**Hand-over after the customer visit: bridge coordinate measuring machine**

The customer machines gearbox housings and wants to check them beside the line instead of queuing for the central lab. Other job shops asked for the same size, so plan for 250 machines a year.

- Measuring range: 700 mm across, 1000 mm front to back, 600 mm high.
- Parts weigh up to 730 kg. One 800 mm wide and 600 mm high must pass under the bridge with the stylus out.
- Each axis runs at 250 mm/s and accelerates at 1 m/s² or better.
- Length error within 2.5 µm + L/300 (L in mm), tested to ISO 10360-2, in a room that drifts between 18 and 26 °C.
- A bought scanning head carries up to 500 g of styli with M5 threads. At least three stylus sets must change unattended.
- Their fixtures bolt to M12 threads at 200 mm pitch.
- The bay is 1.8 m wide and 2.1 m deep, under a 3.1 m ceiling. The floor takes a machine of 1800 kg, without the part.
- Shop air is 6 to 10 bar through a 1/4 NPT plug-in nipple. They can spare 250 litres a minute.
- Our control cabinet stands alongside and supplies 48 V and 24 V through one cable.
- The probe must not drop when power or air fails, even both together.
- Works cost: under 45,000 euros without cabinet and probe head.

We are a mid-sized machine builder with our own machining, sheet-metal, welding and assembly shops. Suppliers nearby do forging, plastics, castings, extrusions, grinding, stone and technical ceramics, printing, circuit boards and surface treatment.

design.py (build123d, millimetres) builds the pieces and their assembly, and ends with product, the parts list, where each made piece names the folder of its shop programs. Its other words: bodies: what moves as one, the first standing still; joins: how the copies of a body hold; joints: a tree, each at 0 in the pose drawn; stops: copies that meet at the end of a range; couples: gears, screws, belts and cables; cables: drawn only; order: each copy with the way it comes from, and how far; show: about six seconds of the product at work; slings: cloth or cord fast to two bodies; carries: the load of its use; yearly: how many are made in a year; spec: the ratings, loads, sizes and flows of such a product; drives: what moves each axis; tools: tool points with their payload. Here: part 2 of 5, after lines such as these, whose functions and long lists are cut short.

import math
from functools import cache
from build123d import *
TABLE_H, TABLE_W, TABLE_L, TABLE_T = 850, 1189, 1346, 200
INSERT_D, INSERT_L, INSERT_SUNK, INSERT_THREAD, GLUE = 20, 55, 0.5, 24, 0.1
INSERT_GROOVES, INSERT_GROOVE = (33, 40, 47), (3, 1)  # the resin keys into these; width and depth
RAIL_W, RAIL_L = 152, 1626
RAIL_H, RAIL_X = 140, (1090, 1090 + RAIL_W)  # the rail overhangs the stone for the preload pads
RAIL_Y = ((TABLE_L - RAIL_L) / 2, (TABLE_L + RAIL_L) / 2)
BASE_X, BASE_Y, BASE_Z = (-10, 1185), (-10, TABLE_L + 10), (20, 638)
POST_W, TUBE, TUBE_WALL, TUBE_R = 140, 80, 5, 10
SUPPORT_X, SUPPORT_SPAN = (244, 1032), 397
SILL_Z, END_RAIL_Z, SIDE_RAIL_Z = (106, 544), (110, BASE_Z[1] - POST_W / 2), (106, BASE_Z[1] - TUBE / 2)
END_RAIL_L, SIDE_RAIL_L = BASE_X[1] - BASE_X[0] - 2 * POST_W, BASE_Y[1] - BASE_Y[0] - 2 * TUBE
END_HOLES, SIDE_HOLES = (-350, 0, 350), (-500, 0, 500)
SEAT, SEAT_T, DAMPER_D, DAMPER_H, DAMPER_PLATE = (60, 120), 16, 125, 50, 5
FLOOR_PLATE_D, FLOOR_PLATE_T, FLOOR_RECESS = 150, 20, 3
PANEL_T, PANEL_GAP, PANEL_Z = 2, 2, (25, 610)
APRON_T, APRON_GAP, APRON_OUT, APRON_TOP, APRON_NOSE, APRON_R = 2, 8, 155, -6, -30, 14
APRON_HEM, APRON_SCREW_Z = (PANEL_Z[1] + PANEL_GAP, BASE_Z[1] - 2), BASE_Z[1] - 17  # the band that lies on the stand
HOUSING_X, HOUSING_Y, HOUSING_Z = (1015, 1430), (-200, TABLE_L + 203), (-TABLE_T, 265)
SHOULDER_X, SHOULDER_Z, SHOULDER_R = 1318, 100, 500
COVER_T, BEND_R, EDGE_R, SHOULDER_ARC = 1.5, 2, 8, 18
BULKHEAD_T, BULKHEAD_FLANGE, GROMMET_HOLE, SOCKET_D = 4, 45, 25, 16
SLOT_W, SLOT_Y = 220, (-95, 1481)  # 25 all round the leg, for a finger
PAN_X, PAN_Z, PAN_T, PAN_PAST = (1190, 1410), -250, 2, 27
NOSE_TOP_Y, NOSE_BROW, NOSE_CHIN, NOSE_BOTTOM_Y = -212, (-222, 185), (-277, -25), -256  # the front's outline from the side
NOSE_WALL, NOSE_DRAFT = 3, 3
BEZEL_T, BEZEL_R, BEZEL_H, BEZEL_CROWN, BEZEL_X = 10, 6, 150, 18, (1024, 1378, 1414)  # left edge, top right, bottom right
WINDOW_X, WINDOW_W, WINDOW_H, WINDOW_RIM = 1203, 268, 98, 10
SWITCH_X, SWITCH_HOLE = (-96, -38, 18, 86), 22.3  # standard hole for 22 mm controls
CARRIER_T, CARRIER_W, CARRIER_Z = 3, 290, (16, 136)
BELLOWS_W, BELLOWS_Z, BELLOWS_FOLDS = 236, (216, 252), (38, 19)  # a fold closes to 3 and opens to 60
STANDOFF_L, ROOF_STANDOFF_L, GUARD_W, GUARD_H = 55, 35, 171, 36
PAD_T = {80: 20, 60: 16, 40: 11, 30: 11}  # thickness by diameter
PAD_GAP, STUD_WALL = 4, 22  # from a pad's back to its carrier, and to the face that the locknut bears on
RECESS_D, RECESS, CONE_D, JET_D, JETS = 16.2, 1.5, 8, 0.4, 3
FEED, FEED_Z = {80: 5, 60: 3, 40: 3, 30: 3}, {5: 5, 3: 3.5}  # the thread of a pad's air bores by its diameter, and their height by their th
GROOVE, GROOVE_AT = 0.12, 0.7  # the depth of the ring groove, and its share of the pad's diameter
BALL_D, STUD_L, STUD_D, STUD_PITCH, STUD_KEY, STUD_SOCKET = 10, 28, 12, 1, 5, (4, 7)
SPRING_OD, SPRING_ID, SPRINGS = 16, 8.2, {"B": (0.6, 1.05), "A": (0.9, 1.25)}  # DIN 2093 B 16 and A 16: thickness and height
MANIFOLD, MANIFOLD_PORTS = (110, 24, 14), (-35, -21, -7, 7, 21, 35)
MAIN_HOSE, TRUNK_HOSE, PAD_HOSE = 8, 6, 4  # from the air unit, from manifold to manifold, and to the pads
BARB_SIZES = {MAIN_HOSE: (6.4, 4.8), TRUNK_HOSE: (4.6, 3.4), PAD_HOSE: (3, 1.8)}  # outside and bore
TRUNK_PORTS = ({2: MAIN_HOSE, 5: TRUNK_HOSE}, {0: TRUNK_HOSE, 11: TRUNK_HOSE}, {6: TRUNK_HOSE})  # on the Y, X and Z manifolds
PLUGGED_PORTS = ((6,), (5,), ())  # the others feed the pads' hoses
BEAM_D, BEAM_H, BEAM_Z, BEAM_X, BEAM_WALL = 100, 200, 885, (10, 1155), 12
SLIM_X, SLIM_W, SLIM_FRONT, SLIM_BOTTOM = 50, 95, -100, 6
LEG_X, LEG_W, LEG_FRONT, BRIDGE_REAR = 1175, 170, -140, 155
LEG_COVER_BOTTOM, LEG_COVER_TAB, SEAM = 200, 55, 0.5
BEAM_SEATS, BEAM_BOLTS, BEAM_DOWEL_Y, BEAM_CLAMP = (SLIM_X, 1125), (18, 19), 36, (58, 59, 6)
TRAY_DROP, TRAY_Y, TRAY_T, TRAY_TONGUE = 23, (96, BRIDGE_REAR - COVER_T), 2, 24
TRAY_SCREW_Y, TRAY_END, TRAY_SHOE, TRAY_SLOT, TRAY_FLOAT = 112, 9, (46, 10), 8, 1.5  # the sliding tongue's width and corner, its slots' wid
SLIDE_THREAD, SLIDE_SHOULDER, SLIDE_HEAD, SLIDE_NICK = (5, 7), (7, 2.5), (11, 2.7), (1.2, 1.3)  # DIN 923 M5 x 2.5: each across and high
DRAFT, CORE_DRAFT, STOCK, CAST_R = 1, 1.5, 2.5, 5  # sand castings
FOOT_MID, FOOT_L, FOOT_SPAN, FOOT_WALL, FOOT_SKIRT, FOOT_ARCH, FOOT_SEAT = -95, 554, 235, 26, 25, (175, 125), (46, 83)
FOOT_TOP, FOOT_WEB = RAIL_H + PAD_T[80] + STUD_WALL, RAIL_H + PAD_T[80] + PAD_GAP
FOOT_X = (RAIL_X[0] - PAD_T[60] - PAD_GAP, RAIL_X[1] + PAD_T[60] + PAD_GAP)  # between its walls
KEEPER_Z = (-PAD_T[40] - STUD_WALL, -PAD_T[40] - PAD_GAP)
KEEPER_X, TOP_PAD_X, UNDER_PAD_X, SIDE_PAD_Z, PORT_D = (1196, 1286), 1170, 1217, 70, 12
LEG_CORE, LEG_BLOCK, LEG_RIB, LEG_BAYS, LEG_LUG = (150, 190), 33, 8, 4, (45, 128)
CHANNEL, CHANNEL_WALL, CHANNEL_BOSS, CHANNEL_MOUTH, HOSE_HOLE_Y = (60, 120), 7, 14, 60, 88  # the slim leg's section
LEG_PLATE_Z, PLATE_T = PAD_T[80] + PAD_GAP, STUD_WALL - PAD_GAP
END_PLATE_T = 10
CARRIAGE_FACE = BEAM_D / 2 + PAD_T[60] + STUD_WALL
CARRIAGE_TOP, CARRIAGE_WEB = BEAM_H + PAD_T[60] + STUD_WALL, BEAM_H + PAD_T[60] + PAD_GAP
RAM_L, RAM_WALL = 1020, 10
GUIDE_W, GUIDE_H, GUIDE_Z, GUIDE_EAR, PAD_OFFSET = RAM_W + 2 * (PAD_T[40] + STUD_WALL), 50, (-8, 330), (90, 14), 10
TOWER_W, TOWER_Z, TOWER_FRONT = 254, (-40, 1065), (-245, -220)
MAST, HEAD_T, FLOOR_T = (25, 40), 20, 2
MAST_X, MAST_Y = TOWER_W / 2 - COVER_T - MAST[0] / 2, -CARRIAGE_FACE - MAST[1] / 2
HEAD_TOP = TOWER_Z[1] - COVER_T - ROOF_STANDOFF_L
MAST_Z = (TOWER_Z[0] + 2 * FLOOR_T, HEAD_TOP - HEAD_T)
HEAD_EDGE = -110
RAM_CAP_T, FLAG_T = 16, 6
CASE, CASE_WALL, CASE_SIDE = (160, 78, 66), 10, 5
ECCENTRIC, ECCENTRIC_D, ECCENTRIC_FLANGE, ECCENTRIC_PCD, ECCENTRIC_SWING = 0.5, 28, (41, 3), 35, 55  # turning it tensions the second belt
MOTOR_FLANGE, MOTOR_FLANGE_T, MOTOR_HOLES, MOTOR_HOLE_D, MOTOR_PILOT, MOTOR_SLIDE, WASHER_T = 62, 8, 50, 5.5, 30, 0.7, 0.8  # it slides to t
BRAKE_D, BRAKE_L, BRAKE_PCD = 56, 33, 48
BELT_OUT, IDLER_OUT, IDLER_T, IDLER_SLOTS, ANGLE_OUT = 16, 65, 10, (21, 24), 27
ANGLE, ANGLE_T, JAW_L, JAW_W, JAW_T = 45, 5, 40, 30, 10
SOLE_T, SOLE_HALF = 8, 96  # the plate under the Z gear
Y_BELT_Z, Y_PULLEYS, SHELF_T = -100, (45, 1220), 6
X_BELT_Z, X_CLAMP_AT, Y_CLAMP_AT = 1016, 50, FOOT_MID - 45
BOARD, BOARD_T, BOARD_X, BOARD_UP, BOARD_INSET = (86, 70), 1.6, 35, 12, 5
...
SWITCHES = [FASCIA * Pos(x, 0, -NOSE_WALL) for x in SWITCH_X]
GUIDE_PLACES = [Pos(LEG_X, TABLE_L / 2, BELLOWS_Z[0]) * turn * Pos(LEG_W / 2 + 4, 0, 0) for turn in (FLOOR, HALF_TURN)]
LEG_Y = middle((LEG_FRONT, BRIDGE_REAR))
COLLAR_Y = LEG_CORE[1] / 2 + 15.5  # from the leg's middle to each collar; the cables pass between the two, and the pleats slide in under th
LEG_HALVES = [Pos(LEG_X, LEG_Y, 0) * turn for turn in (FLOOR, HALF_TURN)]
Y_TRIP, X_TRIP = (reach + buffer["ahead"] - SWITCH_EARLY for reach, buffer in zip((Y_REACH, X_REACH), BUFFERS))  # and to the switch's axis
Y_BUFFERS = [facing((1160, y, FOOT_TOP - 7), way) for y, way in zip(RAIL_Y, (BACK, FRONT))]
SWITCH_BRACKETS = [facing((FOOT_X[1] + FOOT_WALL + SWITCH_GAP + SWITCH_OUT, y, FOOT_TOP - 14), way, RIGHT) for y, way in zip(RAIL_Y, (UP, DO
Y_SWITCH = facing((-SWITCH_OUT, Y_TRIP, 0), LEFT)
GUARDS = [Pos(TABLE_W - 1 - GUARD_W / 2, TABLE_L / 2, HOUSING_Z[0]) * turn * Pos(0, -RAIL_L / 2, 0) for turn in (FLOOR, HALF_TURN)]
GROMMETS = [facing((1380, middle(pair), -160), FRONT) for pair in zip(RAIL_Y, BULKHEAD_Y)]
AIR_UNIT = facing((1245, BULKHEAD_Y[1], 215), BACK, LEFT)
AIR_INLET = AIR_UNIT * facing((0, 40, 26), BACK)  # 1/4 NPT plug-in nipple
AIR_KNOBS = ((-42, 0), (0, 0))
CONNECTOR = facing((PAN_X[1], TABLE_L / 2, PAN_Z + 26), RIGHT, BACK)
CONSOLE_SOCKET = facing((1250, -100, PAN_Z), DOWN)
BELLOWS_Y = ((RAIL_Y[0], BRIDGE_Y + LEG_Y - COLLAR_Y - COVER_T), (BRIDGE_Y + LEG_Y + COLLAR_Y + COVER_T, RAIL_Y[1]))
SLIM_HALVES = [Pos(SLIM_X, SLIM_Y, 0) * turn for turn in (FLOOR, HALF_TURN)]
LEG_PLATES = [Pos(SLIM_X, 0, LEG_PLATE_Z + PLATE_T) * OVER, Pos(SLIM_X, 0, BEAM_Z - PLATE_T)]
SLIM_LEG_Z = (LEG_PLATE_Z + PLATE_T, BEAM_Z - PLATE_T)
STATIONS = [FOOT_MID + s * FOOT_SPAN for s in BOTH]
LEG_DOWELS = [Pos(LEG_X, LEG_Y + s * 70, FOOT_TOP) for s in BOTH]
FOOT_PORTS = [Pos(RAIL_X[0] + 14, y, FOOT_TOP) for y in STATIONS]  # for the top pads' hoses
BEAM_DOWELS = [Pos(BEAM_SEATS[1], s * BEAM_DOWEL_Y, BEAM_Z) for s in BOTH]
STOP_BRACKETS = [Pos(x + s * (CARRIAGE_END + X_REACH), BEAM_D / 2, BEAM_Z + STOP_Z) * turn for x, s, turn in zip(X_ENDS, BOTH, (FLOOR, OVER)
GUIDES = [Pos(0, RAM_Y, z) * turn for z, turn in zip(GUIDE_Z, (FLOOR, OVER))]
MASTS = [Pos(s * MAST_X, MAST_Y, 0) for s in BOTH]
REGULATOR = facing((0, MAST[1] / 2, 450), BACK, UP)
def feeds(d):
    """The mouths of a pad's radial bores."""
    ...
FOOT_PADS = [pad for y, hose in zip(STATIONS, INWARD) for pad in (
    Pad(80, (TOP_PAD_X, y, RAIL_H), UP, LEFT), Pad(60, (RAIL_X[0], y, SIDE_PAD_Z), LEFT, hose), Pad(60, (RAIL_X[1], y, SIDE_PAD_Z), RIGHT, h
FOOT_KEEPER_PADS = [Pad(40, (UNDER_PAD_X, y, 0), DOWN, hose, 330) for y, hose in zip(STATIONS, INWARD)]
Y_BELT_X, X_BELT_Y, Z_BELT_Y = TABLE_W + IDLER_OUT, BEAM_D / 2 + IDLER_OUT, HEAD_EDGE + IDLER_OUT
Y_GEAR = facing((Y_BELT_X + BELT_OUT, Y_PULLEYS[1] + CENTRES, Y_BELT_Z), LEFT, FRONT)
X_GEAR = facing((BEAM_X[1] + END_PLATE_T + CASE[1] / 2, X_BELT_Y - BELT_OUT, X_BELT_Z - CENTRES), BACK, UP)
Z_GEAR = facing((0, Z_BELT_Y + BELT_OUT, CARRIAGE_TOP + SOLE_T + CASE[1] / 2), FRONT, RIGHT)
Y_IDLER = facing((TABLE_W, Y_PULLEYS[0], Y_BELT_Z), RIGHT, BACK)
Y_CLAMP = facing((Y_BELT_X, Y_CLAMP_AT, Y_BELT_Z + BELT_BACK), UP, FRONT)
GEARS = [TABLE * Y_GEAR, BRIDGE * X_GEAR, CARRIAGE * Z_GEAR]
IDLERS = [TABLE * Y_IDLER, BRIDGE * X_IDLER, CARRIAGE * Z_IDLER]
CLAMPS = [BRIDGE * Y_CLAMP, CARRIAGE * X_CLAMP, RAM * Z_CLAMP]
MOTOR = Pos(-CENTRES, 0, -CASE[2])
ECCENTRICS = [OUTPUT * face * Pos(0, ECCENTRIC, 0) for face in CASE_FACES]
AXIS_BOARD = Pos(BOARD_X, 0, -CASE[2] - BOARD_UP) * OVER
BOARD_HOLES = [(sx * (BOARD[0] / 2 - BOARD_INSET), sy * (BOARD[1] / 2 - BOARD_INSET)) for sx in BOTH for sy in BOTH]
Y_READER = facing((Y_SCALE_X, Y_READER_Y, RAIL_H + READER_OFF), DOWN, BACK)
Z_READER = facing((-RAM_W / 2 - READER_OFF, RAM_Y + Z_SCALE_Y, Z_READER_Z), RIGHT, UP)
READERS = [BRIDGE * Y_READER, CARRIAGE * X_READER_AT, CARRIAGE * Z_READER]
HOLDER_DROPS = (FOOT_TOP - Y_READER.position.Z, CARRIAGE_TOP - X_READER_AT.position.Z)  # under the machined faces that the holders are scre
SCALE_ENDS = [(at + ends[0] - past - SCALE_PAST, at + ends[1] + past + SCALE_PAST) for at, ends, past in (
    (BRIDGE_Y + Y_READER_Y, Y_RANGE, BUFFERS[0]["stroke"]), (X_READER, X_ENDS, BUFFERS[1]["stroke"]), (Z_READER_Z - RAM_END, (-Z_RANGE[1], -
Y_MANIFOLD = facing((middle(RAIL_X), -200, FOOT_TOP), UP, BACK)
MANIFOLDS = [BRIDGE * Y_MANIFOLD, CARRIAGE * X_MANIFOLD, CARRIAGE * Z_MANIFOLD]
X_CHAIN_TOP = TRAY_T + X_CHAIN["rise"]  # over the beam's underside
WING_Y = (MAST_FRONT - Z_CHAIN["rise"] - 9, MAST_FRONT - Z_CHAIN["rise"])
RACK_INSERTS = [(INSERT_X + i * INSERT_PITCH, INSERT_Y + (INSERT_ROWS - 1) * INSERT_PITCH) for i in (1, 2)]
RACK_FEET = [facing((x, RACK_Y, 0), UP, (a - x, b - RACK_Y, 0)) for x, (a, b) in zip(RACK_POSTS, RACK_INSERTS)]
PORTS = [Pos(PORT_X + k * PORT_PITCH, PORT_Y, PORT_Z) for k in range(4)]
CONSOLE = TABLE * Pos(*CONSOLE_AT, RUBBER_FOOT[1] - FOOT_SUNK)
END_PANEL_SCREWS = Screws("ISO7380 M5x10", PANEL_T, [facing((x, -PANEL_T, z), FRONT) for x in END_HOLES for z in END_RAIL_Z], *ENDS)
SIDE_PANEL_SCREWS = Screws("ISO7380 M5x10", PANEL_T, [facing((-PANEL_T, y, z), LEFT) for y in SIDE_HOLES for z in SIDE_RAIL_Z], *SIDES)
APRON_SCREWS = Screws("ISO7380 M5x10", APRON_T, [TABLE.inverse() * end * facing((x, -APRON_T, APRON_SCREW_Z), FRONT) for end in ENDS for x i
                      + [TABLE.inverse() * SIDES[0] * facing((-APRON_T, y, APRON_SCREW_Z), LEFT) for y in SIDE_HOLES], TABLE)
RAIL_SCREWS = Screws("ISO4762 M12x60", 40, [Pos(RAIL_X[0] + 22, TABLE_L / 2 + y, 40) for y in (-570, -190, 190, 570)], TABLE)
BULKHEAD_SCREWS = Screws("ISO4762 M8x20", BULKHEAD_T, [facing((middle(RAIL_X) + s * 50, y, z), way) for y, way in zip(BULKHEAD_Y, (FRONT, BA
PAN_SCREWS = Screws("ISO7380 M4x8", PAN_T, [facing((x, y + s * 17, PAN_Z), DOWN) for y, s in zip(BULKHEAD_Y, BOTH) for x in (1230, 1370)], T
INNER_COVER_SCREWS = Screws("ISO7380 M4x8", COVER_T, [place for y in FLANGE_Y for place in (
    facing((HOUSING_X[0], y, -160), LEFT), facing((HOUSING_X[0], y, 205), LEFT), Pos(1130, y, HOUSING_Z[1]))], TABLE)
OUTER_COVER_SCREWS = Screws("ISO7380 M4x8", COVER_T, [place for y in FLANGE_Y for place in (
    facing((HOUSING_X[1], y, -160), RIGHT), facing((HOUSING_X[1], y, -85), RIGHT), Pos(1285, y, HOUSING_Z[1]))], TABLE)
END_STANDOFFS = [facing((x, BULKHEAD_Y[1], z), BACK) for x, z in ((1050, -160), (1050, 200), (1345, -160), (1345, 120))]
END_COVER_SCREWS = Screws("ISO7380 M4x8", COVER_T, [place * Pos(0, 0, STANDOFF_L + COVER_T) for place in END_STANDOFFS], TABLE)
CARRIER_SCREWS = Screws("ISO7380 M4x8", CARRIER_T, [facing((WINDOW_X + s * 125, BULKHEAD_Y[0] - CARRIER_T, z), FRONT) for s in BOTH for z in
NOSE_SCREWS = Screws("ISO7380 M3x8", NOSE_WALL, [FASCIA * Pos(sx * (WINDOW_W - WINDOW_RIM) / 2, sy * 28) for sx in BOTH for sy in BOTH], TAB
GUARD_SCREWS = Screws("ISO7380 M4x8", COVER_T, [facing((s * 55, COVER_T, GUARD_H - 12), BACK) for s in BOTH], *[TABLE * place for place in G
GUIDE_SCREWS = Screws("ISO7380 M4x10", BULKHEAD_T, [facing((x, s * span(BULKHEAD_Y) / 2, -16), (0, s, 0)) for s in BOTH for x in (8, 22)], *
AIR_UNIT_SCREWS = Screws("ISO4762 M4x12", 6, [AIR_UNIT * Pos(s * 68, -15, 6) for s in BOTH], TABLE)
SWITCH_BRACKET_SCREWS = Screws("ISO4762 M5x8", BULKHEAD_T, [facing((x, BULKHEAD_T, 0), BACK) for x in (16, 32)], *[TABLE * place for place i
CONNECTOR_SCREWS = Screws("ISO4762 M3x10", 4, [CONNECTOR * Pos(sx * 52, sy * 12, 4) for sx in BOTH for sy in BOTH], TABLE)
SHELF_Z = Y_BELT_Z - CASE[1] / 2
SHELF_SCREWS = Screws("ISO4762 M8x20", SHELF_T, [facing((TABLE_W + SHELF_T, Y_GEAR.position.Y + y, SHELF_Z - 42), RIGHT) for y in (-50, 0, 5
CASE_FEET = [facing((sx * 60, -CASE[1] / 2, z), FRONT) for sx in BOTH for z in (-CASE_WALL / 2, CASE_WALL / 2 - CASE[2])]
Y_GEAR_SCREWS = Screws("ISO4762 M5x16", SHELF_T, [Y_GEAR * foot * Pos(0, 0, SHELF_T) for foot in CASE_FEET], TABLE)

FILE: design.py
X_GEAR_SCREWS = Screws("ISO10642 M5x20", END_PLATE_T, [X_GEAR * foot * Pos(0, 0, END_PLATE_T) for foot in CASE_FEET], BRIDGE)
Z_GEAR_SCREWS = Screws("ISO10642 M5x16", SOLE_T, [Z_GEAR * foot * Pos(0, 0, SOLE_T) for foot in CASE_FEET], CARRIAGE)
SOLE_SCREWS = Screws("ISO4762 M5x16", SOLE_T, [Pos(s * (SOLE_HALF - 8), y, CARRIAGE_TOP + SOLE_T) for s in BOTH for y in (-22, 22)], CARRIAGE)
MOTOR_SCREWS = Screws("ISO4762 M4x16", MOTOR_FLANGE_T + WASHER_T, [MOTOR * facing((sx * MOTOR_HOLES / 2, sy * MOTOR_HOLES / 2, -MOTOR_FLANGE_T - WASHER_T), DOWN) for sx in BOTH for sy in BOTH], *GEARS)
ECCENTRIC_SCREWS = Screws("ISO7380 M3x10", ECCENTRIC_FLANGE[1], [place * Pos(0, s * ECCENTRIC_PCD / 2, ECCENTRIC_FLANGE[1]) for place in ECCENTRICS for s in BOTH], *GEARS)
BRAKE_SCREWS = Screws("ISO4762 M3x40", BRAKE_L, [Rot(0, 0, 120 * k) * Pos(0, BRAKE_PCD / 2, BRAKE_L) for k in range(3)], GEARS[2])
BOARD_SCREWS = Screws("ISO4762 M3x20", BOARD_UP + BOARD_T, [AXIS_BOARD * Pos(x, y, BOARD_T) for x, y in BOARD_HOLES], *GEARS)
IDLER_SCREWS = Screws("ISO4762 M6x20", IDLER_T, [Pos(IDLER_SLOTS[0], s * IDLER_SLOTS[1], IDLER_T) for s in BOTH], *IDLERS)
AXLE_SCREWS = Screws("ISO10642 M10x25", IDLER_T, [facing((0, 0, 0), DOWN)], *IDLERS)
JAW_SCREWS = Screws("ISO4762 M4x12", ANGLE_T, [Pos(sx * 12, sy * 11.5, ANGLE_T) for sx in BOTH for sy in BOTH], *CLAMPS)
ANGLE_SCREWS = Screws("ISO4762 M5x12", ANGLE_T, [facing((0, ANGLE_T - ANGLE_OUT, z), BACK) for z in (16, 38)], *CLAMPS)
READER_SCREWS = Screws("ISO4762 M3x25", PLATE_T + SHIM_T, [facing((s * 9, 0, -PLATE_T), DOWN) for s in BOTH], *READERS)
HOLDER_SCREWS = Screws("ISO4762 M4x16", HOLDER_T, [facing((s * 8, HOLDER_REACH, -HOLDER_T), DOWN) for s in BOTH], *[place * Pos(0, 0, -drop) for place, drop in zip(READERS, HOLDER_DROPS)])
Z_HOLDER_SCREWS = Screws("ISO4762 M4x16", HOLDER_T, [facing((Z_READER.position.X - PLATE_T / 2, -CARRIAGE_FACE - HOLDER_T, Z_READER_Z + s * 26), FRONT) for s in BOTH], CARRIAGE)
MANIFOLD_SCREWS = Screws("ISO4762 M4x16", 8, [Pos(s * 49, 0, 8) for s in BOTH], *MANIFOLDS)

LEG_SCREWS = Screws("ISO4762 M10x35", PLATE_T - 2, [facing((LEG_X + sx * 52, LEG_Y + sy * 70, FOOT_WEB + 2), DOWN) for sx in BOTH for sy in BOTH], BRIDGE)
KEEPER_SCREWS = Screws("ISO4762 M6x30", PLATE_T, [facing((FOOT_X[1] + 14, y + dy, KEEPER_Z[0]), DOWN) for y in STATIONS for dy in (-28, 28)], BRIDGE)
DRIVE_POST_X = (Y_BELT_X - ANGLE_OUT - 20, Y_BELT_X - ANGLE_OUT)
DRIVE_POST_SCREWS = Screws("ISO4762 M5x30", PLATE_T, [Pos(middle(DRIVE_POST_X), Y_CLAMP_AT + s * 12, KEEPER_Z[1]) for s in BOTH], BRIDGE)
COLLAR_SCREWS = Screws("ISO7380 M5x10", COVER_T, [Pos(s * 40, -COLLAR_Y - 18, FOOT_TOP + COVER_T) for s in BOTH], *[BRIDGE * half for half in LEG_HALVES])
SLIM_LEG_SCREWS = Screws("ISO4762 M6x25", 11, [Pos(sx * (CHANNEL[0] - CHANNEL_BOSS) / 2, sy * (CHANNEL[1] - CHANNEL_BOSS) / 2, 11) for sx in BOTH for sy in BOTH], *[BRIDGE * plate for plate in LEG_PLATES])
BEAM_SCREWS = Screws("ISO4762 M10x35", BEAM_WALL + BEAM_CLAMP[2], [Pos(x + sx * BEAM_BOLTS[0], sy * BEAM_BOLTS[1], BEAM_Z + BEAM_WALL + BEAM_CLAMP[2]) for x in BEAM_SEATS for sx in BOTH for sy in BOTH], BRIDGE)
END_PLATE_SCREWS = Screws("ISO4762 M5x20", END_PLATE_T, [facing((BEAM_X[1] + END_PLATE_T, y, BEAM_Z + z), RIGHT) for y, z in ((-44, 70), (-44, 194), (0, 194), (44, 180))], BRIDGE)
STOP_SCREWS = Screws("ISO4762 M5x12", BULKHEAD_T, [facing((x, BULKHEAD_T, 0), BACK) for x in (-16, -32)], *[BRIDGE * place for place in STOP_BRACKETS])
TRAY_SCREWS = Screws("ISO7380 M5x12", TRAY_T, [Pos(x, TRAY_SCREW_Y, BEAM_Z + TRAY_T) for x in (LEG_X - 35, LEG_X - 17)], BRIDGE)
TRAY_SLIDES = [Pos(SLIM_X + s * 18, TRAY_SCREW_Y, BEAM_Z) for s in BOTH]
BEAM_COVER_X = (SLIM_X + SLIM_W / 2 + 1, LEG_X - LEG_W / 2 - 1)
BEAM_COVER_SCREWS = Screws("ISO7380 M4x8", COVER_T, [facing((middle(BEAM_COVER_X) + x, BRIDGE_REAR, BEAM_Z - 14), BACK) for x in (-450, -150, 150, 450)], BRIDGE)
LEG_COVER_SCREWS = Screws("ISO7380 M3x8", COVER_T, [facing((s * LEG_W / 2, -25, z), (s, 0, 0)) for s in BOTH for z in (LEG_COVER_BOTTOM + 7, BEAM_Z - 14)], *[BRIDGE * half for half in LEG_HALVES])
SLIM_COVER_SCREWS = Screws("ISO7380 M3x8", COVER_T, [facing((s * SLIM_W / 2, -30, z), (s, 0, 0)) for s in BOTH for z in (LEG_PLATE_Z + PLATE_T / 2, BEAM_Z - PLATE_T / 2)], *[BRIDGE * half for half in SLIM_HALVES])
CAP_SCREWS = Screws("ISO7380 M4x12", 5, [Pos(x, s * 38, BEAM_Z + BEAM_H + 5) for x in BEAM_SEATS for s in BOTH], BRIDGE)
Y_CHAIN_SCREWS = Screws("ISO7380 M3x6", PAN_T, [facing((Y_CHAIN["at"] + s * 15, Y_CHAIN["fixed"] + 15, PAN_Z), DOWN) for s in BOTH], TABLE)
Y_TOW_SCREWS = Screws("ISO4762 M3x16", 12, [Pos(Y_CHAIN["at"] + s * 15, Y_CHAIN["tow"] + 15, KEEPER_Z[0] + 12) for s in BOTH], BRIDGE)
X_CHAIN_SCREWS = Screws("ISO7380 M3x6", TRAY_T, [facing((X_CHAIN["fixed"] - 10, X_CHAIN["at"] + s * 12, BEAM_Z), DOWN) for s in BOTH], BRIDGE)
X_TOW_SCREWS = Screws("ISO7380 M3x6", TRAY_T, [Pos(-10, X_CHAIN["at"] + s * 12, X_CHAIN_TOP + TRAY_T) for s in BOTH], CARRIAGE)
TOW_BRACKET_SCREWS = Screws("ISO7380 M4x10", TRAY_T, [facing((-10 + s * 12, CARRIAGE_FACE + TRAY_T, X_CHAIN_TOP + 17), BACK) for s in BOTH], CARRIAGE)
Z_CHAIN_SCREWS = Screws("ISO4762 M3x40", MAST[1] - 3, [facing((s * 0.3 * Z_CHAIN["width"], MAST[1] / 2 - 3, Z_CHAIN["fixed"] - Z_CHAIN["pitch"] / 2), BACK) for s in BOTH], CARRIAGE * MASTS[0])
Z_TOW_SCREWS = Screws("ISO4762 M3x12", span(WING_Y), [facing((s * 0.3 * Z_CHAIN["width"] - MAST_X, WING_Y[0], RAM_L + RAM_CAP_T / 2), FRONT) for s in BOTH], RAM)

CARRIAGE_KEEPER_SCREWS = Screws("ISO4762 M5x25", 13, [facing((x, s * (CARRIAGE_FACE - 7.5), KEEPER_Z[1] - 13), DOWN) for s in BOTH for x in (60, 110)], CARRIAGE * HALF_TURN, CARRIAGE)
EAR_SCREWS = Screws("ISO4762 M6x25", GUIDE_EAR[1], [facing((sx * 79, GUIDE_W / 2 - GUIDE_EAR[1], z), FRONT) for sx in BOTH for z in (2, 18)], *[CARRIAGE * guide for guide in GUIDES])
MAST_SCREWS = Screws("ISO4762 M6x40", 28, [facing((0, MAST[1] / 2 - 28, z), FRONT) for z in (70, 205)], *[CARRIAGE * mast for mast in MASTS])
HEAD_SCREWS = Screws("ISO4762 M6x25", 13, [Pos(0, s * 10, MAST_Z[1] + 13) for s in BOTH], *[CARRIAGE * mast for mast in MASTS])
FLOOR_SCREWS = Screws("ISO7380 M4x10", FLOOR_T, [facing((0, s * 10, MAST_Z[0] - FLOOR_T), DOWN) for s in BOTH], *[CARRIAGE * mast for mast in MASTS])
REGULATOR_SCREWS = Screws("ISO4762 M4x12", 5, [REGULATOR * Pos(s * 34, 0, 5) for s in BOTH], CARRIAGE * MASTS[0])
SHELL_SCREW_Z = (0, 520, 930)
FRONT_SHELL_SCREWS = Screws("ISO7380 M4x8", COVER_T, [facing((s * TOWER_W / 2, MAST_Y, z), (s, 0, 0)) for s in BOTH for z in SHELL_SCREW_Z], CARRIAGE)
TOWER_STANDOFFS = [facing((s * X_READER, CARRIAGE_FACE, CARRIAGE_TOP - 8), BACK) for s in BOTH] + [Pos(s * 85, HEAD_EDGE - 15, HEAD_TOP) for s in BOTH]
REAR_SHELL_SCREWS = Screws("ISO7380 M4x8", COVER_T, [place * Pos(0, 0, (STANDOFF_L, ROOF_STANDOFF_L)[k // 2] + COVER_T) for k, place in enumerate(TOWER_STANDOFFS)], CARRIAGE)
RAM_CORNERS = [(sx * 26.5, sy * 26.5) for sx in BOTH for sy in BOTH]
RAM_CAP_SCREWS = Screws("ISO4762 M5x25", RAM_CAP_T, [Pos(x, y, RAM_L + RAM_CAP_T) for x, y in RAM_CORNERS], RAM)
ADAPTER_SCREWS = Screws("ISO4762 M5x25", 16, [facing((x, y, -16), DOWN) for x, y in RAM_CORNERS], RAM)

RACK_FOOT_SCREWS = Screws("ISO4762 M12x30", RACK_FOOT_T, [Pos(x, y, RACK_FOOT_T) for x, y in RACK_INSERTS], TABLE)
RACK_POST_SCREWS = Screws("ISO10642 M8x30", RACK_FOOT_T, [facing((0, 0, 0), DOWN)], *[TABLE * foot for foot in RACK_FEET])
RACK_RAIL_SCREWS = Screws("ISO7380 M8x60", PROFILE, [Pos(x, RACK_Y, RACK_TOP) for x in RACK_POSTS], TABLE)
PORT_SCREWS = Screws("ISO7380 M8x60", PROFILE, [facing((s * 40, RACK_Y + PROFILE / 2 - PORT_Y, RACK_TOP - PROFILE / 2 - PORT_Z), BACK) for s in BOTH], *[TABLE * port for port in PORTS])
CONSOLE_SCREWS = Screws("TAPPING 2.9x16", 6, [facing((sx * 143, sy * 93, CONSOLE_SPLIT - 6), DOWN) for sx in BOTH for sy in BOTH], CONSOLE)
CONSOLE_BOARD_SCREWS = Screws("TAPPING 2.9x9.5", BOARD_T, [Pos(sx * (CONSOLE_BOARD[0] / 2 - BOARD_INSET), sy * (CONSOLE_BOARD[1] / 2 - BOARD_INSET), CONSOLE_BOARD_Z + BOARD_T) for sx in BOTH for sy in BOTH], CONSOLE)

# ================================================================ stand
def box_tube(w, h):
    with BuildSketch() as section:
        RectangleRounded(w, h, TUBE_R)
        RectangleRounded(w - 2 * TUBE_WALL, h - 2 * TUBE_WALL, TUBE_R - TUBE_WALL, mode=Mode.SUBTRACT)
    return section.sketch


def make_post():
    with BuildPart() as p:
        along_z(box_tube(POST_W, TUBE), (0, span(BASE_Z)))
        break_edges(p.part, TUBE_WALL, EDGE_BREAK)  # the sawn ends stay open
    return p.part


def make_end_rail():
    with BuildPart() as p:
        along_x(box_tube(TUBE, POST_W), either(END_RAIL_L / 2))
        break_edges(p.part, TUBE_WALL, EDGE_BREAK)
        holes([facing((x, -TUBE / 2, z), FRONT) for x in END_HOLES for z in (0, APRON_SCREW_Z - END_RAIL_Z[1])], 5, 2 * TUBE_WALL)
    return p.part


def make_side_rail():
    with BuildPart() as p:
        along_y(box_tube(TUBE, TUBE), either(SIDE_RAIL_L / 2))
        break_edges(p.part, TUBE_WALL, EDGE_BREAK)
        holes([facing((-TUBE / 2, y, z), LEFT) for y in SIDE_HOLES for z in (0, APRON_SCREW_Z - SIDE_RAIL_Z[1])], 5, 2 * TUBE_WALL)
    return p.part


def make_sill():
    with BuildPart() as p:
        along_y(box_tube(TUBE, TUBE), either(SIDE_RAIL_L / 2))
        holes([Pos(0, y, TUBE / 2) for y in (-SUPPORT_SPAN, 0, SUPPORT_SPAN)], 18, 2 * TUBE_WALL)  # room for the bolts' ends
    return p.part


def make_column():
    with BuildPart() as p:
        along_z(box_tube(TUBE, TUBE), (0, span(SILL_Z) - TUBE))
        holes([facing((TUBE / 2, 0, TUBE), RIGHT)], 5, 2 * TUBE_WALL)  # vent for welding
    return p.part


def make_seat_plate():
    with BuildPart() as p:
        along_z(oblong(either(SEAT[0] / 2), either(SEAT[1] / 2), 8), (0, SEAT_T))
        post(16, (0, SEAT_T), Mode.SUBTRACT)
    return p.part


def make_floor_plate():
    r = FLOOR_PLATE_D / 2
    with BuildPart() as p:
        spin([(0, 0), (r - 1, 0), (r, 1), (r, FLOOR_PLATE_T - 4), (r - 4, FLOOR_PLATE_T), (0, FLOOR_PLATE_T)])
        holes([Pos(0, 0, FLOOR_PLATE_T)], 30, FLOOR_RECESS)  # takes the levelling bolt's head
    return p.part


def make_damper():
    r = DAMPER_D / 2
    with BuildPart() as p:
        spin([(0, 0), (r, 0), (r, DAMPER_PLATE), (r - 6, DAMPER_H / 2), (r, DAMPER_H - DAMPER_PLATE), (r, DAMPER_H), (0, DAMPER_H)])
        post(16, (-20, DAMPER_H + 10))  # an M16 stud below, a pin above
        chamfer(p.edges().sort_by(Axis.Z)[-1], 4)
    return p.part


def make_end_panel(edge=EDGE_BREAK):
    with BuildPart() as p:
        along_y(oblong(either(END_RAIL_L / 2 - PANEL_GAP), PANEL_Z, 3), (-PANEL_T, 0))
        break_edges(p.part, PANEL_T, edge)
        END_PANEL_SCREWS.clearance()
    return p.part


def make_side_panel(edge=EDGE_BREAK):
    with BuildPart() as p:
        along_x(oblong(either(SIDE_RAIL_L / 2 - PANEL_GAP), PANEL_Z, 3), (-PANEL_T, 0))
        break_edges(p.part, PANEL_T, edge)
        SIDE_PANEL_SCREWS.clearance()
    return p.part


def apron(length, mitred):
    """One side of the apron along x, standing out toward -y, with a hem that is screwed to the stand from outside. Its cut edges are square to the sheet, so a mitre leaves a vee for the weld."""
    hem = [(BASE_Y[0] - APRON_T, z - TABLE_H) for z in APRON_HEM[::-1]]
    with BuildLine() as inside:
        FilletPolyline(*beside([(-APRON_GAP, APRON_TOP), (-APRON_OUT, APRON_NOSE), *hem], APRON_T), radius=[APRON_R - APRON_T, BEND_R + APRON_T])
    with BuildPart() as p:
        for edge in (Plane.YZ.offset(-2 * APRON_OUT) * inside.wire()).edges():
            face = Face.extrude(edge, (length + 4 * APRON_OUT, 0, 0))
            for x, s, mitre in zip((0, length), (1, -1), mitred):
                face = face.split(Plane((x, 0, 0), z_dir=(s, -mitre, 0))).face()
            add(Solid.thicken(face, math.copysign(APRON_T, -face.normal_at().Y)))
    return p.part


def on_mitre(at):
    """The root of a weld, where two sides of the apron meet."""
    return abs(at.X - min(at.Y, TABLE_L - at.Y)) < 0.01


def make_front_apron(edge=EDGE_BREAK):
    with BuildPart() as p:
        add(apron(HOUSING_X[0] - 2, (True, False)))
        break_edges(p.part, APRON_T, edge, but=on_mitre)
        APRON_SCREWS.part(lambda at: at.Y < TUBE).clearance()
    return p.part


def make_rear_apron(edge=EDGE_BREAK):
    with BuildPart() as p:
        add(make_front_apron(edge))
        mirror(about=Plane.XZ.offset(-TABLE_L / 2), mode=Mode.REPLACE)
    return p.part


def make_side_apron(edge=EDGE_BREAK):
    with BuildPart() as p:
        add(Pos(0, TABLE_L, 0) * Rot(0, 0, -90) * apron(TABLE_L, (True, True)))
        break_edges(p.part, APRON_T, edge, but=on_mitre)
        APRON_SCREWS.part(lambda at: at.X < TUBE).clearance()
    return p.part


# ================================================================ table
STONE_SCREWS = (RAIL_SCREWS, SHELF_SCREWS, IDLER_SCREWS.moved(Y_IDLER))


def make_stone():
    with BuildPart() as p:
        block((0, TABLE_W), (0, TABLE_L), (-TABLE_T, 0))
        chamfer(p.edges().group_by(Axis.Z)[-1], 2)
        holes(INSERTS, INSERT_D + 2 * GLUE, INSERT_L + INSERT_SUNK, -INSERT_SUNK)
        pins = [facing((x, y, -TABLE_T), DOWN) for x, y in LOADED]
        holes(pins, 17, 12)
        cones(pins, 23)
        for screws in STONE_SCREWS:
            screws.inserts()
    return p.part


def make_insert():
    """M12 for clamps, and for the eye bolts that the stone is lifted by; the thread is blind, so that no stud can jack it out."""
    r, (width, depth) = INSERT_D / 2, INSERT_GROOVE
    with BuildPart() as p:
        spin([(0, 0), (r - 0.3, 0), (r, -0.3), (r, 0.3 - INSERT_L), (r - 0.3, -INSERT_L), (0, -INSERT_L)])
        for z in INSERT_GROOVES:
            along_z(ring(INSERT_D + 1, INSERT_D - 2 * depth), (-z - width, -z), Mode.SUBTRACT)
        blind_threads([Pos()], 12, INSERT_THREAD)
    return p.part


def make_rail():
    with BuildPart() as p:
        block(RAIL_X, RAIL_Y, (0, RAIL_H))
        chamfer(p.edges().filter_by(Axis.Y).group_by(Axis.Z)[-1], 1.5)
        RAIL_SCREWS.clearance(RAIL_H - RAIL_SCREWS.grip)
        BULKHEAD_SCREWS.inserts()
    return p.part


def dovetail(play=0):
    foot, lean = SCALE_W / 2 + play, SCALE_T * slope(SCALE_LEAN)
    return outline([(-foot, TRACK_FLOOR), (foot, TRACK_FLOOR), (foot - lean, TRACK_FLOOR + SCALE_T), (lean - foot, TRACK_FLOOR + SCALE_T)])


def make_scale_track(k):
    with BuildPart() as p:
        block((0, span(SCALE_ENDS[k])), either(TRACK[0] / 2), (0, TRACK[1]))
        along_x(dovetail(TRACK_PLAY), (0, span(SCALE_ENDS[k])), Mode.SUBTRACT)
    return p.part


def make_datum_clamp():
    """It is bonded to the guideway and to the end of the scale."""
    with BuildPart() as p:
        block((-DATUM_L, 0), either(SCALE_W / 2), (0, TRACK_FLOOR + SCALE_T))
    return p.part


def make_scale(k):
    with BuildPart() as p:
        along_x(dovetail(), (0, span(SCALE_ENDS[k])))
    return p.part

# ================================================================ guideway housing
def bulkhead(end, edge):
    """The plate on one end of the rail. Its flanges point away from the rail and carry the covers and the pan."""
    y, way, t = RAIL_Y[end], (FRONT, BACK)[end], BULKHEAD_T
    left, right, top, bottom = HOUSING_X[0] + COVER_T, HOUSING_X[1] - COVER_T, HOUSING_Z[1] - COVER_T, HOUSING_Z[0] + 3
    tongue, low, knee, crown = (PAN_X[0] + 6, PAN_X[1] - 6), PAN_Z + PAN_T, SHOULDER_Z - 10, SHOULDER_X - 12

    def here(at):
        return abs(at.Y - y) < TABLE_L / 2

    with BuildPart() as p:
        along_y(outline([(left + 2 * t, bottom), (tongue[0], bottom), (tongue[0], low + 2 * t), (tongue[1], low + 2 * t), (tongue[1], bottom),
                         (right - 2 * t, bottom), (right - 2 * t, knee), (crown, top - 2 * t), (left + 2 * t, top - 2 * t)]), sorted((y, BULKHEAD_Y[end])))
        for a, b, out in (((left, y, bottom + 8), (left, y, top - 14), LEFT), ((left + 14, y, top), (crown, y, top), UP),
                          ((right, y, bottom + 8), (right, y, knee), RIGHT), ((tongue[0], y, low), (tongue[1], y, low), DOWN)):
            flange(a, b, out, way, t, BULKHEAD_FLANGE, t)
        break_edges(p.part, t, edge, but=lambda at: at.Z > bottom + 1)  # the rest lies behind the covers
        BULKHEAD_SCREWS.part(here).clearance()
        for guide in GUIDE_PLACES:
            GUIDE_SCREWS.moved(guide).part(here).clearance()
        GUARD_SCREWS.moved(GUARDS[end]).tapped(t)
        for screws in (PAN_SCREWS, INNER_COVER_SCREWS, OUTER_COVER_SCREWS, CARRIER_SCREWS, AIR_UNIT_SCREWS):
            if screws.part(here).places:
                screws.part(here).tapped(t)
        SWITCH_BRACKET_SCREWS.moved(SWITCH_BRACKETS[end]).tapped(t)
        holes([Y_BUFFERS[end]], BUFFERS[0]["d"], t)
        holes([GROMMETS[end]], GROMMET_HOLE, 2 * t, -t)
        if end:
            holes(END_STANDOFFS, 4, t)
            holes([AIR_INLET], 18, 20, -20)
    return p.part


def make_front_bulkhead(edge=EDGE_BREAK):
    return bulkhead(0, edge)


def make_rear_bulkhead(edge=EDGE_BREAK):
    return bulkhead(1, edge)


def make_switch_bracket():
    t = BULKHEAD_T
    with BuildPart() as p:
        along_z(strip([(0, Y_TRIP + 12), (0, 0), (40, 0)], t, t), either(12))
        SWITCH_BRACKET_SCREWS.clearance()
        holes([Y_SWITCH], *SWITCH)
    return p.part


def make_guard():
    """It closes the housing from below, between a bulkhead and the stone."""
    with BuildPart() as p:
        along_x(strip([(0, GUARD_H), (0, 0), (-RAIL_Y[0] - 2, 0)], COVER_T), either(GUARD_W / 2))
        GUARD_SCREWS.clearance()
    return p.part


def make_pan(edge=EDGE_BREAK):
    top = HOUSING_Z[0] - 2
    with BuildPart() as p:
        along_y(strip([(PAN_X[0], top), (PAN_X[0], PAN_Z), (PAN_X[1], PAN_Z), (PAN_X[1], top)], PAN_T), (BULKHEAD_Y[0] - PAN_PAST, BULKHEAD_Y[1] + PAN_PAST))
        break_edges(p.part, PAN_T, edge)
        extrude(CONNECTOR * oblong(either(42), either(9), 3), amount=-PAN_T, mode=Mode.SUBTRACT)
        holes([CONSOLE_SOCKET], SOCKET_D + 0.3, PAN_T)
        PAN_SCREWS.clearance()
        Y_CHAIN_SCREWS.clearance()
        CONNECTOR_SCREWS.through(PAN_T)
    return p.part


def leg_slot():
    along_z(slot((LEG_X, SLOT_Y[0] + SLOT_W / 2), (LEG_X, SLOT_Y[1] - SLOT_W / 2), SLOT_W), (HOUSING_Z[1] - COVER_T, HOUSING_Z[1]), Mode.SUBTRACT)


def make_inner_cover(edge=EDGE_BREAK):
    with BuildPart() as p:
        along_y(strip([(LEG_X - SEAM / 2, HOUSING_Z[1]), *HOUSING[-2:]], COVER_T, EDGE_R - COVER_T), HOUSING_Y)
        block((HOUSING_X[0] - 1, LEG_X), (-2, TABLE_L + 2), (HOUSING_Z[0], 2), Mode.SUBTRACT)  # it stands clear of the stone
        leg_slot()
        break_edges(p.part, COVER_T, edge)
        INNER_COVER_SCREWS.clearance()
    return p.part


def make_outer_cover(edge=EDGE_BREAK):
    r = EDGE_R - COVER_T
    with BuildPart() as p:
        along_y(strip([(PAN_X[1] + 1, HOUSING_Z[0]), *HOUSING[:4], (LEG_X + SEAM / 2, HOUSING_Z[1])], COVER_T, (r, r, SHOULDER_R, r)), HOUSING_Y)
        leg_slot()
        break_edges(p.part, COVER_T, edge)
        holes([AIR_INLET], 18, 20, -20)
        OUTER_COVER_SCREWS.clearance()
    return p.part


def make_end_cover(edge=EDGE_BREAK):
    y = BULKHEAD_Y[1] + STANDOFF_L
    with BuildPart() as p:
        with BuildSketch(mode=Mode.PRIVATE) as plate:
            add(outline(HOUSING, [EDGE_R, EDGE_R, SHOULDER_R + COVER_T, EDGE_R, EDGE_R, EDGE_R]))
            offset(amount=-COVER_T - SEAM)
        along_y(plate.sketch, (y, y + COVER_T))
        holes([AIR_UNIT * Pos(*at, STANDOFF_L + COVER_T) for at in AIR_KNOBS], 30, COVER_T)
        break_edges(p.part, COVER_T, edge)
        END_COVER_SCREWS.clearance()
    return p.part


def nose_shape(inset=0, skirt=0):
    """The nose as a solid, drafted toward the front; with an inset, the room inside it, and with a skirt, as it is before trimming."""
    back, rim = HOUSING_Y[0] - SEAM + skirt, inset - skirt * slope(NOSE_DRAFT)
    section = beside([HOUSING[-1], *HOUSING, HOUSING[0]], rim)[1:-1]
    side = beside([(NOSE_TOP_Y, HOUSING_Z[1]), NOSE_BROW, NOSE_CHIN, (NOSE_BOTTOM_Y, HOUSING_Z[0])], inset)
    with BuildPart() as p:
        extrude(Plane.XZ.offset(-back) * outline(section, [0, 0, SHOULDER_R + COVER_T - rim, 0, 0, 0]), amount=back - NOSE_CHIN[0] + 5, dir=FRONT, taper=NOSE_DRAFT)
        along_x(outline([Vector(back, HOUSING_Z[1]), *side, Vector(back, HOUSING_Z[0])], [0, 0, 60 + inset, 60 - inset, 0, 0]), HOUSING_X, Mode.INTERSECT)
        fillet([edge for edge in p.edges() if edge.center().Y < back - 1 and creased(p.part, edge)], EDGE_R - inset)
    return p.part


def make_nose():
    with BuildPart() as p:
        add(nose_shape())
        add(nose_shape(NOSE_WALL), mode=Mode.SUBTRACT)
        extrude(FASCIA * oblong(either(WINDOW_W / 2 - WINDOW_RIM), either(WINDOW_H / 2 - WINDOW_RIM), 8), amount=-NOSE_WALL, mode=Mode.SUBTRACT)
        NOSE_SCREWS.clearance()
    return p.part


def make_bezel():
    left, upper, lower = (x - WINDOW_X for x in BEZEL_X)
    h = BEZEL_H / 2
    with BuildPart() as p:
        with BuildSketch() as plan:
            with BuildLine():
                Line((left, h), (left, -h))
                SagittaArc((left, -h), (lower, -h), -BEZEL_CROWN)
                Line((lower, -h), (upper, h))
                SagittaArc((upper, h), (left, h), -BEZEL_CROWN)
            make_face()
            fillet(plan.vertices(), 14)
        extrude(amount=BEZEL_T)
        fillet(p.edges().group_by(Axis.Z)[-1], BEZEL_R)
        along_z(oblong(either(WINDOW_W / 2), either(WINDOW_H / 2), 8), (0, BEZEL_T), Mode.SUBTRACT)
    return p.part


def make_switch_carrier():
    behind = Plane(FASCIA * Pos(0, 0, -NOSE_WALL)).origin
    foot, (low, high) = BULKHEAD_Y[0] - CARRIER_T, CARRIER_Z
    front = [(behind.Y + (z - behind.Z) * FACET.Y / FACET.Z, z) for z in (high, low)]
    with BuildPart() as p:
        along_x(strip([(foot, high + 26), (foot, high), *front, (foot, low), (foot, low - 26)], CARRIER_T, CARRIER_T), [WINDOW_X + x for x in either(CARRIER_W / 2)])
        holes(SWITCHES, SWITCH_HOLE, CARRIER_T)
        CARRIER_SCREWS.clearance()
        NOSE_SCREWS.tapped(CARRIER_T)
    return p.part


def make_cover_guide():
    """The shelf that a pleated cover slides on. Its rim keeps fingers out of the pleats' open sides, and its ends are bent down to the bulkheads."""
    half, w, t = RAIL_L / 2, 30, PAN_T
    with BuildPart() as p:
        block((0, w), either(half - BEND_R - t), (-t, 0))
        for s in BOTH:
            flange((0, s * half, 0), (w, s * half, 0), (0, s, 0), DOWN, t, 24)
        flange((w + BEND_R + t, 12 - half, -t), (w + BEND_R + t, half - 12, -t), RIGHT, UP, t, HOUSING_Z[1] - COVER_T - BELLOWS_Z[0])
        GUIDE_SCREWS.through(t)
    return p.part


def make_pleated_cover(end):
    (low, high), length, count = BELLOWS_Z, span(BELLOWS_Y[end]), BELLOWS_FOLDS[end]
    folds = [(2 + (length - 4) * k / (2 * count), high - 1 if k % 2 else low) for k in range(2 * count + 1)]
    with BuildPart() as p:
        along_x(outline([(0, low), *folds, (length, low), (length, high), (length - 2, high), *[(y, z + 1) for y, z in folds[::-1]], (2, high), (0, high)]), either(BELLOWS_W / 2))
    return p.part


def make_collar():
    """It draws a pleated cover along; its two feet stand either side of a top pad's locknut."""
    w, relief = LEG_W / 2 - 3, FOOT_TOP + COVER_T + BEND_R + 1.5
    with BuildPart() as p:
        along_x(strip([(-COLLAR_Y - 28, FOOT_TOP), (-COLLAR_Y, FOOT_TOP), (-COLLAR_Y, BELLOWS_Z[1])], COVER_T), either(w))
        for x in ((-w, -58), either(22), (58, w)):
            block(x, either(2 * COLLAR_Y), (FOOT_TOP, relief), Mode.SUBTRACT)
        COLLAR_SCREWS.clearance()
    return p.part


def make_drive_shelf():
    y = Y_GEAR.position.Y
    with BuildPart() as p:
        along_y(strip([(Y_GEAR.position.X + CASE[2] + 6, SHELF_Z), (TABLE_W, SHELF_Z), (TABLE_W, HOUSING_Z[0] + 3)], SHELF_T, 9), (y - 72, y + 72))
        SHELF_SCREWS.clearance()
        Y_GEAR_SCREWS.clearance()
    return p.part


# ================================================================ air bearings
def air_pad(d):
    """Three radial bores meet in the middle and feed three jets in a fine ring groove, so that the lift acts on the ball; the back has a cone for it and a recess for a spring."""
    t, r, groove, feed = PAD_T[d], d / 2, GROOVE_AT * d / 2, FEED[d]
    with BuildPart() as p:
        spin([(0, 0), (r - 0.5, 0), (r, 0.5), (r, t - 1), (r - 1, t), (0, t)])
        spin([(groove - GROOVE, 0), (groove, GROOVE), (groove + GROOVE, 0)], Mode.SUBTRACT)
        holes([Pos(0, 0, t)], RECESS_D, RECESS)
        cones([Pos(0, 0, t - RECESS)], CONE_D)
        holes(feeds(d), feed, feed + 1.5)
        holes(feeds(d), feed - PITCH[feed], r)
        with PolarLocations(groove, JETS):
            Cylinder(JET_D / 2, FEED_Z[feed], align=LOW, mode=Mode.SUBTRACT)
    return p.part


def make_large_pad():
    return air_pad(80)


def make_medium_pad():
    return air_pad(60)


def make_small_pad():
    return air_pad(40)


def make_twin_pad():
    return air_pad(30)


def make_ball_stud():
    r, big = BALL_D / 2, STUD_D / 2
    with BuildPart() as p:
        with BuildSketch(Plane.XZ):
            with BuildLine():
                RadiusArc((0, -r), (r, 0), -r)
                Polyline((r, 0), (r, r - 1), (big, r), (big, STUD_L - 0.8), (big - 0.8, STUD_L), (0, STUD_L), (0, -r))
            make_face()
        revolve(axis=Axis.Z)
        post(STUD_KEY, (STUD_L - STUD_SOCKET[1], STUD_L), Mode.SUBTRACT)
        hexagon(STUD_KEY, (STUD_L - STUD_SOCKET[0], STUD_L), Mode.SUBTRACT)
    return p.part


def stud_holes(pads):
    holes([pad.nut() for pad in pads], STUD_D, PLATE_T + 2)


def make_disc_spring(series):
    t, h = SPRINGS[series]
    with BuildPart() as p:
        spin([(SPRING_OD / 2, 0), (SPRING_OD / 2, t), (SPRING_ID / 2, h), (SPRING_ID / 2, h - t)])
    return p.part


def make_nipple(d):
    with BuildPart() as p:
        post(d, (-d, 0))
        post(3, (0, 10))
        hexagon({3: 4.5, 5: 7}[d], (0, 3))
        post(1.5, (-d, 10), Mode.SUBTRACT)
    return p.part


BARBS = [facing((x, s * MANIFOLD[1] / 2, MANIFOLD[2] / 2), (0, s, 0)) for s in BOTH for x in MANIFOLD_PORTS]


def make_manifold(k):
    with BuildPart() as p:
        Box(*MANIFOLD, align=LOW)
        for port, place in enumerate(BARBS):
            d, bore = BARB_SIZES[TRUNK_PORTS[k].get(port, PAD_HOSE)]
            with Locations(place):
                post(*((7, (0, 2.5)) if port in PLUGGED_PORTS[k] else (d, (0, 7))))
            if port not in PLUGGED_PORTS[k]:
                holes([place], bore, MANIFOLD[1] / 2 + 7, -7)
        block((MANIFOLD_PORTS[0] - 3, MANIFOLD_PORTS[-1] + 3), either(3), (4, 10), Mode.SUBTRACT)
        MANIFOLD_SCREWS.clearance(MANIFOLD[2] - MANIFOLD_SCREWS.grip)
    return p.part


# ================================================================ bridge
FOOT_PARTING, CARRIAGE_PARTING = FOOT_TOP + STOCK, CARRIAGE_TOP + STOCK


def reader_window(reader, x):
    """A cast opening over a scale, through which a reading head goes in from above."""
    extrude(reader * Pos(0, 0, 2) * oblong(x, either(READER[1] / 2 + HOLDER_ROOM + 1), CAST_R), amount=30, dir=UP, taper=DRAFT, mode=Mode.SUBTRACT)


def foot_casting():
    """An arch over the rail, drafted from its top."""
    top, low, lean = FOOT_PARTING, KEEPER_Z[1] - STOCK, slope(DRAFT)
    (left, right), (arch, rise) = FOOT_X, FOOT_ARCH
    with BuildPart() as p:
        along_y(outline([(left - FOOT_WALL, top), (left - FOOT_WALL + (top - FOOT_SKIRT) * lean, FOOT_SKIRT), (left - (FOOT_WEB - FOOT_SKIRT) * lean, FOOT_SKIRT),
                         (left, FOOT_WEB), (right, FOOT_WEB), (right + (FOOT_WEB - low) * lean, low), (right + FOOT_WALL - (top - low) * lean, low), (right + FOOT_WALL, top)],
                        [0, 3, 3, CAST_R, CAST_R, 0, 0, 0]), [FOOT_MID + y for y in either(FOOT_L / 2)])
        half = [(arch - 20, rise), (arch, low), (FOOT_L / 2 - (top - low) * lean, low), (FOOT_L / 2, top)]
        side = [(FOOT_MID + y, z) for y, z in half] + [(FOOT_MID - y, z) for y, z in half[::-1]]
        along_x(outline(side, [40, 0, 0, 0, 0, 0, 0, 40]), (left - 2 * FOOT_WALL, right + 2 * FOOT_WALL), Mode.INTERSECT)
        reader_window(Y_READER, (-20, 45))
    return p.part


def make_foot():
    with BuildPart() as p:
        add(foot_casting())
        block((0, 2 * TABLE_W), either(FOOT_L), (KEEPER_Z[1], FOOT_TOP), Mode.INTERSECT)
        for y in STATIONS:
            for x, s in zip(RAIL_X, BOTH):  # seats for the locknuts
                seat = x + s * (PAD_T[60] + STUD_WALL)
                along_z(oblong(sorted((seat, seat + s * FOOT_WALL)), (y - FOOT_SEAT[0] / 2, y + FOOT_SEAT[0] / 2), 10), (KEEPER_Z[1], FOOT_SEAT[1]), Mode.SUBTRACT)
        stud_holes(FOOT_PADS)
        dowel_seats(LEG_DOWELS, 8)  # the bridge is squared at the side studs
        holes(FOOT_PORTS, PORT_D, PLATE_T)
        LEG_SCREWS.clearance(PLATE_T - LEG_SCREWS.grip)
        KEEPER_SCREWS.tapped()
        HOLDER_SCREWS.moved(Y_READER * Pos(0, 0, -HOLDER_DROPS[0])).tapped()
        MANIFOLD_SCREWS.moved(Y_MANIFOLD).tapped()
        for half in LEG_HALVES:
            COLLAR_SCREWS.moved(half).tapped()
    return p.part


def make_foot_keeper():
    """It carries the pads under the rail's overhang, the drive post and the end of the cable chain."""
    front, rear = (FOOT_MID + y for y in either(FOOT_L / 2 - 4))
    (left, right), tab, tow = KEEPER_X, Y_CHAIN["at"] + Y_CHAIN["width"] / 2, Y_CHAIN["tow"]
    with BuildPart() as p:
        along_z(outline([(left, front), (right, front), (right, tow), (tab, tow), (tab, tow + 30), (right, tow + 30), (right, rear), (left, rear)],
                        [5, 5, 10, 5, 5, 10, 5, 5]), KEEPER_Z)
        stud_holes(FOOT_KEEPER_PADS)
        KEEPER_SCREWS.clearance()
        DRIVE_POST_SCREWS.clearance()
        Y_TOW_SCREWS.clearance(PLATE_T - Y_TOW_SCREWS.grip)
    return p.part


def make_drive_post():
    with BuildPart() as p:
        block(DRIVE_POST_X, [Y_CLAMP_AT + y for y in either(JAW_L / 2)], (KEEPER_Z[0] - 42, KEEPER_Z[0]))
        DRIVE_POST_SCREWS.tapped()
        ANGLE_SCREWS.moved(Y_CLAMP).tapped()
    return p.part


def leg_casting():
    """A trussed leg, parted along its web and drafted to both sides; pads at its ends carry the covers and a lug the chain tray."""
    half, depth, stock = LEG_CORE[0] / 2, LEG_CORE[1] / 2, STOCK + 1.5
    low, high, wall = FOOT_TOP + LEG_BLOCK, BEAM_Z - LEG_BLOCK, depth - 1.5 * LEG_RIB
    nodes = [(LEG_Y + wall * (-1) ** k, low + (high - low) * k / LEG_BAYS) for k in range(LEG_BAYS + 1)]
    web = Plane.YZ.offset(LEG_X)
    with BuildSketch() as bays:
        add(oblong((LEG_Y - wall, LEG_Y + wall), (low, high)))
        for a, b in zip(nodes, nodes[1:]):
            add(slot(a, b, LEG_RIB), mode=Mode.SUBTRACT)
        fillet(bays.vertices(), 10)
    with BuildPart() as pockets:
        for bay in bays.faces():
            extrude(web.offset(half) * bay, amount=half - LEG_RIB / 2, dir=LEFT, taper=CORE_DRAFT)
        fillet(pockets.edges().group_by(Axis.X)[0], CAST_R)
        mirror(about=web)
    ends = (FOOT_TOP - stock, BEAM_Z + stock)
    with BuildPart() as p:
        extrude(web * oblong((LEG_Y - depth, LEG_Y + depth), ends, CAST_R), amount=half, both=True, taper=DRAFT)
        for z in ((ends[0], low), (high, ends[1])):
            extrude(web * oblong((LEG_Y - 42, LEG_Y + 42), z, CAST_R), amount=LEG_W / 2 - COVER_T, both=True, taper=DRAFT)
        extrude(web * oblong((LEG_Y + depth - 10, LEG_LUG[1]), (BEAM_Z - 20, ends[1]), CAST_R), amount=-LEG_LUG[0], taper=DRAFT)
        add(pockets.part, mode=Mode.SUBTRACT)
    return p.part


def on_driven_leg(at):
    return at.X > TABLE_W / 2


def on_slim_leg(at):
    return at.X < TABLE_W / 2


def make_driven_leg():
    with BuildPart() as p:
        add(leg_casting())
        block((0, 2 * TABLE_W), either(FOOT_L), (FOOT_TOP, BEAM_Z), Mode.INTERSECT)
        holes([dowel * OVER for dowel in LEG_DOWELS] + BEAM_DOWELS, 8 - DOWEL_TIGHT, 14)
        LEG_SCREWS.tapped()
        BEAM_SCREWS.part(on_driven_leg).tapped()
        TRAY_SCREWS.tapped()
        for half in LEG_HALVES:
            LEG_COVER_SCREWS.moved(half).tapped()
    return p.part


def make_slim_leg():
    """An open section, so that the stud and its locknut can be reached; the bosses take the plates' screws."""
    w, d = CHANNEL[0] / 2, CHANNEL[1] / 2
    x, y, mouth = w - CHANNEL_WALL, d - CHANNEL_WALL, CHANNEL_MOUTH / 2
    a, b = w - CHANNEL_BOSS, d - CHANNEL_BOSS
    half = [(-w, mouth), (-x, mouth), (-x, b), (-a, b), (-a, y), (a, y), (a, b), (x, b)]
    inside = half + [(u, -v) for u, v in half[::-1]]
    with BuildPart() as p:
        along_z(outline(inside + [(-w, -d), (w, -d), (w, d), (-w, d)], 2), (0, span(SLIM_LEG_Z)))
        for plate in LEG_PLATES:
            SLIM_LEG_SCREWS.moved(Pos(-SLIM_X, 0, -SLIM_LEG_Z[0]) * plate).tapped()
    return p.part


def make_leg_plate():
    """One closes each end of the slim leg: the lower carries the air pad, the upper the beam."""
    r, upper = SLIM_W / 2, LEG_PLATES[1]
    with BuildPart() as p:
        along_z(slot((0, SLIM_FRONT + r), (0, BRIDGE_REAR - r), SLIM_W - 2 * COVER_T), (0, PLATE_T))
        holes([Pos(0, 0, PLATE_T)], STUD_D, PLATE_T)
        holes([Pos(0, HOSE_HOLE_Y, PLATE_T)], 10, PLATE_T)
        SLIM_LEG_SCREWS.clearance(PLATE_T - SLIM_LEG_SCREWS.grip)
        BEAM_SCREWS.part(on_slim_leg).seen_from(upper).tapped(PLATE_T)
        blind_threads(within([upper.inverse()], TRAY_SLIDES), SLIDE_THREAD[0], TRAY_SCREWS.depth)
        for half in SLIM_HALVES:
            SLIM_COVER_SCREWS.moved(half).part(lambda at: at.Z > BEAM_Z / 2).seen_from(upper).tapped()
    return p.part


def half_cover(width, length, z):
    """The front or the rear half of a leg's cover: two flat sides and a rolled end."""
    r, centre = width / 2, (width - length) / 2
    with BuildSketch() as section:
        add(slot((0, centre), (0, 0), width))
        add(slot((0, centre), (0, 0), width - 2 * COVER_T), mode=Mode.SUBTRACT)
        split(bisect_by=Plane.XZ.offset(SEAM / 2))
    along_z(section.sketch, z)


def make_slim_cover(edge=EDGE_BREAK):
    with BuildPart() as p:
        half_cover(SLIM_W, BRIDGE_REAR - SLIM_FRONT, (SLIM_BOTTOM, BEAM_Z - SEAM))
        break_edges(p.part, COVER_T, edge)
        SLIM_COVER_SCREWS.clearance()
    return p.part
